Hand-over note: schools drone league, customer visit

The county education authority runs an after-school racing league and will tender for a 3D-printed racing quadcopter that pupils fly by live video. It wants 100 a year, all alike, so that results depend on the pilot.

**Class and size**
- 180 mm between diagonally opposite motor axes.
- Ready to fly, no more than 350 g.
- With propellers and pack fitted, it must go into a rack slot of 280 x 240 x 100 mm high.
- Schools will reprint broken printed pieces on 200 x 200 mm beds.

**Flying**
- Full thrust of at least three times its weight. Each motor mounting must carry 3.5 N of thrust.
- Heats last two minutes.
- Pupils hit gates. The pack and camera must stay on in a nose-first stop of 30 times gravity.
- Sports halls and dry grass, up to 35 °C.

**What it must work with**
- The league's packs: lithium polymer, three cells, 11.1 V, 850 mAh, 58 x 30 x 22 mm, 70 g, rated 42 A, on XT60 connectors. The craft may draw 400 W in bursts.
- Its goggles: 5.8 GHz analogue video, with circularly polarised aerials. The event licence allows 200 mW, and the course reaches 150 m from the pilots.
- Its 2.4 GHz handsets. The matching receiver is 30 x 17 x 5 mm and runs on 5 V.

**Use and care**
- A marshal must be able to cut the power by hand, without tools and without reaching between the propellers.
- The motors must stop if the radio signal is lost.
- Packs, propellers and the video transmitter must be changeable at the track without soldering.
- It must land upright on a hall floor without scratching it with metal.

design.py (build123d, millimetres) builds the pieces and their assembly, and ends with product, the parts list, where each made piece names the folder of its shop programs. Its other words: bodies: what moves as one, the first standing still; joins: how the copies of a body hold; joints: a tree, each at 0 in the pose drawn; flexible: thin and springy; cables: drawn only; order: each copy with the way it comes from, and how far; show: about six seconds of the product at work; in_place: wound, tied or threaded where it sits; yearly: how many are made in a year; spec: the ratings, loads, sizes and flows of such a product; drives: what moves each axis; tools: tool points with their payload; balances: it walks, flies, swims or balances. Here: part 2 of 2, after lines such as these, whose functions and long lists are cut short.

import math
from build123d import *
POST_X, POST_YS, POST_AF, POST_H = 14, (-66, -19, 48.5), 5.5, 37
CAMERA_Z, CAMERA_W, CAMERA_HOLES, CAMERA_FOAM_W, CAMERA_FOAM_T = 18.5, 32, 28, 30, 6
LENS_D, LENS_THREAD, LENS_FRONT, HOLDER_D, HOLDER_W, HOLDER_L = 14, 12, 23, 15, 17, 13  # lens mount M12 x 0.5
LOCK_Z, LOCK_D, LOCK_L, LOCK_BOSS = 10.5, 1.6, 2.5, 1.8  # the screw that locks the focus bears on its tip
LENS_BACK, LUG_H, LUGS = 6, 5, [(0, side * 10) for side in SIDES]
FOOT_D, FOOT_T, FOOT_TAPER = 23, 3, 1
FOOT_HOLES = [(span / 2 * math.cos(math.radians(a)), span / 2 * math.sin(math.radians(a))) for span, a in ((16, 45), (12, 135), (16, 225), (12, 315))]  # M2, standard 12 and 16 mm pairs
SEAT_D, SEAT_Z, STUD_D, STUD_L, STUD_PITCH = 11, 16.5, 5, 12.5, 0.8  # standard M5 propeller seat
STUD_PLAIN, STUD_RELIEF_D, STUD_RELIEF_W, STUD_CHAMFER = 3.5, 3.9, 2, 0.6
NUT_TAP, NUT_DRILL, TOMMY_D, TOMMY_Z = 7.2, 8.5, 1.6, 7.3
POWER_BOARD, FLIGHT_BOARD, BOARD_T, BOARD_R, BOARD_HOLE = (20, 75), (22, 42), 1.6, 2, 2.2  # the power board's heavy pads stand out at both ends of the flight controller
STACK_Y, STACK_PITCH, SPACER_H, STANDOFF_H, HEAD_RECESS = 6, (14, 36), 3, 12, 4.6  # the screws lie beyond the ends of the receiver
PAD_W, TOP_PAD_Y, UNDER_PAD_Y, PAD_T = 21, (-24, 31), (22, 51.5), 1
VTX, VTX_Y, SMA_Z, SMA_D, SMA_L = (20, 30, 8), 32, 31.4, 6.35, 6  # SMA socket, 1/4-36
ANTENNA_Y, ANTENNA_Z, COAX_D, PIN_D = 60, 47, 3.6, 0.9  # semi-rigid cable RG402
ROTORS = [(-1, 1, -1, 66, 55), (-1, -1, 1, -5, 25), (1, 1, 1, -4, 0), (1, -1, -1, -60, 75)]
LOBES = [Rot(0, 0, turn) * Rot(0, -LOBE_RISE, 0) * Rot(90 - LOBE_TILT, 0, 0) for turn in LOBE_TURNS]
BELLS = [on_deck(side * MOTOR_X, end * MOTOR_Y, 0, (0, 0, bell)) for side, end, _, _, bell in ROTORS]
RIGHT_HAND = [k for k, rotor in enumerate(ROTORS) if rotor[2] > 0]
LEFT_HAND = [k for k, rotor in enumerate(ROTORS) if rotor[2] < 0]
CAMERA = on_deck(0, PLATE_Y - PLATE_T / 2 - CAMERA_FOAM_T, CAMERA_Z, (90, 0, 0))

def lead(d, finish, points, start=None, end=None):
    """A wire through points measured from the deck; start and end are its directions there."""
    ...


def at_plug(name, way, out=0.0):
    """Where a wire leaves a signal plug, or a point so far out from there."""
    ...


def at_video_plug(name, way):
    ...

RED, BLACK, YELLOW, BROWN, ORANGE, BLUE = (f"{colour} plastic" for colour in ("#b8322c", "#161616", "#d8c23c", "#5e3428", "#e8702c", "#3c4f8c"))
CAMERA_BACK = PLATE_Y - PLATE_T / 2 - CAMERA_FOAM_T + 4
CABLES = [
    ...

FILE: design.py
    # camera's lead: video, supply and ground
    *[lead(1.1, colour, [(1.3 * way, CAMERA_BACK, CAMERA_Z), (3 + 0.8 * way, -42.4 - 0.6 * way, 19.5 + 1.3 * way), (11, -41, 24.5 + 1.6 * way), (17.6 + 0.8 * way, -37, 28.5 + 1.4 * way), (14.5, -29, 30 + 1.4 * way), (9.6, -22.5, 30 + 1.4 * way), (6.5 + 0.6 * way, -8, 30 + 1.2 * way), at_video_plug("camera", way)], start=(0, 1, 0), end=(0, 1, 0))
      for way, colour in ((-1, RED), (0, BLACK), (1, YELLOW))],
]


def copies(name, *numbers):
    return [f"{name}-{n}" for n in numbers]


def nth(name, k, count):
    """The copies of a piece that belong to rotor k, which has count of them."""
    return copies(name, *range(k * count + 1, (k + 1) * count + 1))


def handed(k, right, left):
    name, group = (right, RIGHT_HAND) if k in RIGHT_HAND else (left, LEFT_HAND)
    return f"{name}-{group.index(k) + 1}"


def put(names, way=(0, 0, 1), travel=30):
    return {"put": [names] if isinstance(names, str) else names, "from": list(way), "travel": travel}


def thread(male, d, pitch, start, end):
    return {"male": male, "d": d, "pitch": pitch, "from": list(start), "to": list(end)}


FOUR = range(len(ROTORS))
NAMES = ["rear right rotor", "front right rotor", "rear left rotor", "front left rotor"]
COVERS = [handed(k, "Right-hand bell cover", "Left-hand bell cover") for k in FOUR]
PROPELLERS = [handed(k, "Anticlockwise propeller", "Clockwise propeller") for k in FOUR]
NUTS = [handed(k, "Right-hand bullet nut", "Left-hand bullet nut") for k in FOUR]
MATES = {"front": ("Signal plug-1", "Signal socket-1"), "rear": ("Signal plug-2", "Signal socket-2"), "radio": ("Radio plug-1", "Radio socket-1"), "power": ("Power plug-1", "Power socket-1")}
BOARD_SOCKETS = [*(socket for _, socket in MATES.values()), "USB socket-1"]
BELOW, AHEAD, BEHIND = (0, 0, -1), (0, -1, 0), (0, 1, 0)
MOTOR = "brushless outrunner motor 1806, 2280 KV, 11.1 V 9 A, cooled by its propeller, two ball bearings, balanced; sold in pairs, with a right-hand and a left-hand M5 stud"
ESC = "brushless speed controller 16 A opto, 2 to 4 cells, sleeved"
BOARD_CAMERA = "board camera 700 TVL, 32 x 32, 12 V 1 W, with 2.8 mm lens"
WHITE, ANODISED = "#ece6da plastic", "black anodised"


def arm_joins(k):
    n = k + 1
    return [[f"Controller heat spreader-{n}", f"Speed controller-{n}", "glue"], [f"Controller sleeve-{n}", f"Speed controller-{n}", "crimp"],  # the sleeve comes shrunk on with heat
            [f"Controller tape-{n}", "Base plate-1", "glue"], [f"Controller sleeve-{n}", f"Controller tape-{n}", "glue"],
            [f"Lead wrap-{n}", "Base plate-1", "rests"]]  # it lies on the arm, but is held by the three leads that it is wound round


def arm_steps(k):
    n = k + 1
    return [
        put([f"Motor base-{n}", f"Stator stack-{n}", f"Stator winding-{n}", f"Rotor ring-{n}", COVERS[k]]),
        put(nth("Motor washer", k, 4), BELOW, 10), put(nth("Motor screw", k, 4), BELOW, 10), put(f"Controller tape-{n}"),
        put([f"Speed controller-{n}", f"Controller heat spreader-{n}", f"Controller sleeve-{n}"]), {"put": [f"Lead wrap-{n}"], "in_place": "wound"}]


def mouth(name):
    return [round(c) for c in Vector(at_plug(name, 0, 1)) - Vector(at_plug(name, 0))]


product = {
    "name": "Printed FPV racing quadcopter",
    "yearly": 100,
    "pieces": {
        "Base plate": {"folder": "base_plate", "material": "ABS", "finish": WHITE},
        "Lower plate": {"folder": "lower_plate", "material": "ABS", "finish": WHITE},
        "Motor skid": {"folder": "motor_skid", "material": "ABS", "finish": WHITE},
        "Top plate": {"folder": "top_plate", "material": "ABS", "finish": WHITE},
        "Camera plate": {"folder": "camera_plate", "material": "ABS", "finish": WHITE},
        "Post": {"folder": "post", "material": "acetal (POM)", "finish": "#e6ddca plastic"},
        "Power board": {"folder": "power_board", "material": "FR4", "finish": "#1c1c1c plastic"},
        "Flight controller": {"folder": "flight_controller", "material": "FR4", "finish": "#1f5c38 plastic"},
        "Antenna lobe": {"folder": "antenna_lobe", "material": "copper", "finish": "#6e5238 paint"},
        "Top pad": {"folder": "top_pad", "material": "fabric", "finish": "#1590b0 fabric"},
        "Transmitter pad": {"folder": "transmitter_pad", "material": "fabric", "finish": "#1590b0 fabric"},
        "Camera foam": {"folder": "camera_foam", "material": "foam", "finish": "#d9cfae foam"},
        "Controller tape": {"folder": "controller_tape", "material": "foam", "finish": "#d8d2c4 foam"},
        "Receiver foam": {"folder": "receiver_foam", "material": "foam", "finish": "#303030 foam"},
        "Pack pad": {"folder": "pack_pad", "material": "fabric", "finish": "#1590b0 fabric"},
        "Top screw": {"bought": "ISO7045 M3x8", "material": "PA6", "finish": "#dcd8d6 plastic", "grams": 0.12},
        "Bottom screw": {"bought": "ISO7045 M3x12", "material": "PA6", "finish": "black plastic", "grams": 0.15},
        "Motor screw": {"bought": "ISO4762 M2x6", "finish": "blackened steel"},  # locked by a nylon patch, since liquid thread lock cracks ABS; drawn plain
        "Motor washer": {"bought": "ISO7089 M2"},
        "Stack screw": {"bought": "ISO7045 M2x12"},
        "Board screw": {"bought": "ISO7045 M2x6"},
        "Spacer": {"bought": "round spacer M2 x 3, bore 2.2, outside 4, nylon", "material": "PA6", "finish": "white plastic", "grams": 0.03},
        "Standoff": {"bought": "hexagon standoff M2 x 12, female-female, 4 across flats, nylon", "material": "PA6", "finish": "white plastic", "grams": 0.14,
                     "threads": [thread(False, 2, 0.4, (0, 0, z), (0, 0, STANDOFF_H / 2)) for z in (0, STANDOFF_H)]},
        "Motor base": {"bought": MOTOR, "material": "aluminium", "finish": ANODISED, "grams": 2.8, "threads": [thread(False, 2, 0.4, (x, y, 0), (x, y, FOOT_T)) for x, y in FOOT_HOLES]},
        "Stator stack": {"bought": MOTOR, "material": "electrical steel", "finish": "#3d5a45 paint", "grams": 5},
        "Stator winding": {"bought": MOTOR, "material": "copper", "finish": "copper", "grams": 2.6},
        "Rotor ring": {"bought": MOTOR, "material": "steel", "finish": "blackened steel", "grams": 6},
        **{f"{hand}-hand bell cover": {"bought": MOTOR, "material": "aluminium", "finish": ANODISED, "grams": 2.6,
                                       "threads": [thread(True, STUD_D, STUD_PITCH, (0, 0, SEAT_Z + STUD_PLAIN + STUD_RELIEF_W), (0, 0, SEAT_Z + STUD_L))]} for hand in ("Right", "Left")},
        **{f"{hand}-hand bullet nut": {"bought": f"bullet propeller nut M5, {hand.lower()}-hand, aluminium", "material": "aluminium", "finish": finish, "grams": 0.9,
                                       "threads": [thread(False, STUD_D, STUD_PITCH, (0, 0, 0), (0, 0, NUT_TAP))]} for hand, finish in (("Right", "polished aluminium"), ("Left", ANODISED))},
        "Anticlockwise propeller": {"bought": "propeller 4045 bullnose, two blades, bore 5, anticlockwise", "material": "PA6-GF30", "finish": "#1b1d24 plastic", "grams": 2.3},
        "Clockwise propeller": {"bought": "propeller 4045 bullnose, two blades, bore 5, clockwise", "material": "PA6-GF30", "finish": "#1b1d24 plastic", "grams": 2.3},
        "Speed controller": {"bought": ESC, "material": "FR4", "finish": "#2c3234 plastic", "grams": 2.6},
        "Controller heat spreader": {"bought": ESC, "material": "aluminium", "finish": "white paint", "grams": 0.3},
        "Controller sleeve": {"bought": ESC, "material": "PET", "finish": "clear", "grams": 0.2},
        "Lead wrap": {"bought": "self-fusing insulating tape, 10 wide, wound round the phase leads", "material": "rubber", "finish": "black rubber", "grams": 0.5},
        "Signal socket": {"bought": "JST SH socket SM04B-SRSS-TB, 4 ways", "material": "PA6", "finish": "#e8e0c8 plastic", "grams": 0.08},
        "Signal plug": {"bought": "JST SH plug SHR-04V-S, 4 ways", "material": "PBT", "finish": "white plastic", "grams": 0.04},
        "Radio socket": {"bought": "JST SH socket SM03B-SRSS-TB, 3 ways", "material": "PA6", "finish": "#e8e0c8 plastic", "grams": 0.07},
        "Radio plug": {"bought": "JST SH plug SHR-03V-S, 3 ways", "material": "PBT", "finish": "white plastic", "grams": 0.03},
        "Power socket": {"bought": "JST SH socket SM05B-SRSS-TB, 5 ways", "material": "PA6", "finish": "#e8e0c8 plastic", "grams": 0.09},
        "Power plug": {"bought": "JST SH plug SHR-05V-S, 5 ways", "material": "PBT", "finish": "white plastic", "grams": 0.05},
        "USB socket": {"bought": "USB Micro-B socket, right-angle, with through-hole legs", "material": "stainless steel", "finish": "nickel", "grams": 0.2},
        "Video plug": {"bought": "JST PH plug PHR-3, 3 ways", "material": "PA6", "finish": "white plastic", "grams": 0.1},
        "Voltage regulator": {"bought": "step-down regulator module 5 V 1 A, 7 to 17 V in, sleeved", "material": "FR4", "finish": "#bfa85c plastic", "grams": 1.2},
        "Radio receiver": {"bought": "radio receiver 2.4 GHz, PPM, 5 V 0.2 W, sleeved", "material": "FR4", "finish": "#cdb8a2 plastic", "grams": 3.5},
        "Camera board": {"bought": BOARD_CAMERA, "material": "FR4", "finish": "#17191a plastic", "grams": 5},
        "Lens holder": {"bought": BOARD_CAMERA, "material": "ABS", "finish": "black plastic", "grams": 2,
                        "threads": [thread(False, LENS_THREAD, 0.5, (0, 0, HOLDER_L), (0, 0, LUG_H)), *[thread(False, 2, 0.4, (x, y, 0), (x, y, LUG_H)) for x, y in LUGS],
                                    thread(False, LOCK_D, 0.35, (0, LENS_THREAD / 2 + LOCK_BOSS, LOCK_Z), (0, LENS_THREAD / 2, LOCK_Z))]},
        "Camera lens": {"bought": BOARD_CAMERA, "material": "glass", "finish": "black plastic", "grams": 4,
                        "threads": [thread(True, LENS_THREAD, 0.5, (0, 0, LENS_BACK), (0, 0, LENS_FRONT - 5))]},
        "Holder screw": {"bought": "ISO7045 M2x6"},
        "Focus screw": {"bought": "pan head screw M1.6 x 2.5, cross recess", "material": "steel", "finish": "chrome", "grams": 0.08, "threads": [thread(True, LOCK_D, 0.35, (0, 0, 0), (0, 0, -LOCK_L))]},
        "Lower rubber band": {"bought": "rubber band 25 x 1.7 x 0.9, black", "material": "rubber", "finish": "black rubber", "grams": 0.2},
        "Upper rubber band": {"bought": "rubber band 25 x 1.7 x 0.9, black", "material": "rubber", "finish": "black rubber", "grams": 0.2},
        "Video transmitter": {"bought": "video transmitter 5.8 GHz 200 mW, 12 V 2.4 W, SMA socket", "material": "aluminium", "finish": "#34363a paint", "grams": 7.5,
                              "threads": [thread(True, SMA_D, 0.706, (0, VTX[1] / 2, SMA_Z - POST_H + PAD_T), (0, VTX[1] / 2 + SMA_L, SMA_Z - POST_H + PAD_T))]},
        "Antenna stem": {"bought": "SMA elbow plug on semi-rigid cable RG402", "material": "brass", "finish": "brass", "grams": 3.5,
                         "threads": [thread(False, SMA_D, 0.706, (0, VTX_Y + VTX[1] / 2 + 1.5 - ANTENNA_Y, 0), (0, VTX_Y + VTX[1] / 2 + SMA_L - ANTENNA_Y, 0))]},
        "Antenna potting": {"bought": "hot-melt glue", "material": "EVA", "finish": "#c9c0ae plastic", "grams": 0.6},
        "Battery plug": {"bought": "XT60 plug, male, 30 A, 60 A peak", "material": "PA6", "finish": "#2a1c1a plastic", "grams": 3.2},
        "Battery socket": {"bought": "XT60 socket, female, 30 A, 60 A peak", "material": "PA6", "finish": "#2a1c1a plastic", "grams": 3.2},
        "Plus sleeve": {"bought": "heat-shrink sleeve 6.4 x 10, red", "material": "PE", "finish": "#7c2a22 plastic", "grams": 0.1},
        "Minus sleeve": {"bought": "heat-shrink sleeve 6.4 x 10, black", "material": "PE", "finish": "black plastic", "grams": 0.1},
        "Battery pack": {"bought": "lithium polymer battery pack 3S, 11.1 V, 850 mAh, 50 C, in a heat-shrink jacket", "material": "lithium polymer", "finish": "#1590b0 plastic", "grams": 70},  # it is charged off the craft; its balance lead is left off
        "Battery strap": {"bought": "hook-and-loop battery strap 16 x 180", "material": "fabric", "finish": "#1590b0 fabric", "grams": 2, "flexible": True},
        "Plug tie": {"bought": "hook-and-loop tie 10 x 70", "material": "fabric", "finish": "#1590b0 fabric", "grams": 0.5, "flexible": True},
    },
    "bodies": {"frame": ["Base plate-1"],
               **{NAMES[k]: [COVERS[k], PROPELLERS[k], NUTS[k], f"Rotor ring-{k + 1}"] for k in FOUR}},
    "joins": [
        ["Lower plate-1", "Base plate-1", "glue"],  # cemented with acetone, so that both layers of an arm bend as one
        *[[name, "Base plate-1", "glue"] for name in copies("Motor skid", 1, 2, 3, 4)],  # cemented likewise
        *[join for k in FOUR for join in arm_joins(k)],
        *[[socket, "Flight controller-1", "solder"] for socket in BOARD_SOCKETS],
        *[[plug, socket, "press"] for plug, socket in MATES.values()],  # held by friction bumps, and pulled by hand
        *[[plug, "Video transmitter-1", "press"] for plug in copies("Video plug", 1, 2)],  # likewise
        ["Voltage regulator-1", "Base plate-1", "glue"], ["Receiver foam-1", "Flight controller-1", "glue"], ["Radio receiver-1", "Receiver foam-1", "glue"],
        ["Camera foam-1", "Camera plate-1", "glue"], ["Camera board-1", "Camera foam-1", "glue"],
        ["Lower rubber band-1", "Camera plate-1", "tie"], ["Upper rubber band-1", "Camera plate-1", "tie"],  # held in the notches by their own stretch
        ["Top pad-1", "Top plate-1", "glue"], ["Transmitter pad-1", "Top plate-1", "glue"],
        ["Video transmitter-1", "Transmitter pad-1", "glue"],
        *[[lobe, "Antenna stem-1", "solder"] for lobe in copies("Antenna lobe", 1, 2, 3)], ["Antenna potting-1", "Antenna stem-1", "glue"],
        ["Battery socket-1", "Battery plug-1", "press"],  # held by its sprung contacts, and pulled by hand
        *[[sleeve, "Battery plug-1", "press"] for sleeve in ("Plus sleeve-1", "Minus sleeve-1")],  # shrunk on with heat
        ["Pack pad-1", "Battery pack-1", "glue"],  # its 10 cm2 of loops hook into the top pad, and bear some 80 N along it besides the strap's grip
        ["Battery strap-1", "Top plate-1", "tie"], ["Battery strap-1", "Battery pack-1", "tie"],  # drawn tight and closed by hook and loop; its overlap is left off
        ["Plug tie-1", "Battery strap-1", "glue"], ["Plug tie-1", "Battery plug-1", "tie"],  # sewn flat to the strap, which fixes it as glue would, and closed round the plug by hook and loop; its overlap is left off
    ],
    "joints": [{"name": NAMES[k], "type": "hinge", "on": "frame", "moves": NAMES[k], "at": list(BELLS[k].position), "axis": [0, 0, ROTORS[k][2]]} for k in FOUR],
    # 4.2 mN m per ampere: 6 A rated, 9 A peak, 21,000 rpm under load
    "drives": [{"joint": NAMES[k], "by": [f"Stator stack-{k + 1}", f"Rotor ring-{k + 1}"], "rated": 0.025, "peak": 0.038, "speed": 126000} for k in FOUR],
    "balances": True,
    "cables": CABLES,
    "order": [
        {"put": ["Lower plate-1"]}, put("Base plate-1"), put(copies("Motor skid", 1, 2, 3, 4), BELOW, 10),
        *[step for k in FOUR for step in arm_steps(k)],
        put(copies("Stack screw", 1, 2, 3, 4), BELOW, 15), put(copies("Spacer", 1, 2, 3, 4)), put("Power board-1"), put("Voltage regulator-1"),
        # all wires, the battery lead and the video supply too, are soldered now, from above, while nothing stands over the board
        put(copies("Standoff", 1, 2, 3, 4)),
        {"group": "controller", "steps": [{"put": ["Flight controller-1"]}, put(BOARD_SOCKETS, BELOW, 10)]},
        put("@controller"), put(copies("Board screw", 1, 2, 3, 4)),
        *[put(plug, mouth(name), 6) for name, (plug, _) in MATES.items()],
        put("Receiver foam-1"), put("Radio receiver-1"),
        {"group": "board camera", "steps": [{"put": ["Camera board-1"]}, put("Lens holder-1", AHEAD, 10), put(copies("Holder screw", 1, 2), BEHIND, 10), put("Camera lens-1", AHEAD, 15), put("Focus screw-1", travel=10)]},
        {"group": "camera", "steps": [{"put": ["Camera plate-1"]}, put("Camera foam-1", AHEAD), put("@board camera", AHEAD)]},
        put("@camera", travel=45), put(copies("Post", 1, 2, 3, 4, 5, 6), travel=45), put(copies("Bottom screw", 1, 2, 3, 4, 5, 6), BELOW, 15),
        {"put": ["Lower rubber band-1"], "in_place": "wound"}, {"put": ["Upper rubber band-1"], "in_place": "wound"},  # closed bands, stretched on from above
        {"group": "lid", "steps": [{"put": ["Top plate-1"]}, put("Top pad-1"), put("Transmitter pad-1", BELOW), put("Video transmitter-1", BELOW), put("Video plug-1", (1, 0, 0), 8), put("Video plug-2", AHEAD, 8)]},
        put("@lid", travel=40), put(copies("Top screw", 1, 2, 3, 4, 5, 6), travel=12),  # the battery lead is drawn up through its window as the lid goes on
        {"group": "antenna", "steps": [{"put": ["Antenna stem-1"]}, *[put(f"Antenna lobe-{n}", [round(c, 4) for c in (lobe * Pos(1, 0, 0)).position], 15) for n, lobe in enumerate(LOBES, 1)],
                                       {"put": ["Antenna potting-1"], "in_place": "poured"}]},
        put("@antenna", BEHIND, 20),
        put(PROPELLERS), put(NUTS),
        {"group": "pack", "steps": [{"put": ["Battery pack-1"]}, put("Pack pad-1", BELOW, 10)]},
        put("@pack"), {"put": ["Battery strap-1"], "in_place": "threaded"},
        {"group": "plug", "steps": [{"put": ["Battery plug-1"]}, put("Plus sleeve-1", AHEAD, 15), put("Minus sleeve-1", AHEAD, 15), put("Battery socket-1", BEHIND, 15)]},
        put("@plug"),  # mated in the hands, and laid on the strap
        {"put": ["Plug tie-1"], "in_place": "wound"},  # it comes sewn to the strap, and is closed over the plug
    ],
    "show": [{"move": dict(zip(NAMES, turns)), "seconds": 1.5, "steady": True} for turns in ((180, 180, 180, 180), (900, 900, 900, 900), (1440, 1980, 1980, 1440), (2520, 2700, 3060, 2160))],
    "tools": [{"on": "Camera lens-1", "at": list((CAMERA * Pos(0, 0, BOARD_T + LENS_FRONT)).position), "payload_kg": 0}],  # it carries nothing but its own camera
    "spec": {"grams": 303, "volts": 11.1, "watts": 400, "loads": [{"on": f"Motor base-{k + 1}", "newtons": 3.5, "way": [0, 0, 1], "at": list(BELLS[k].position)} for k in FOUR]},
}
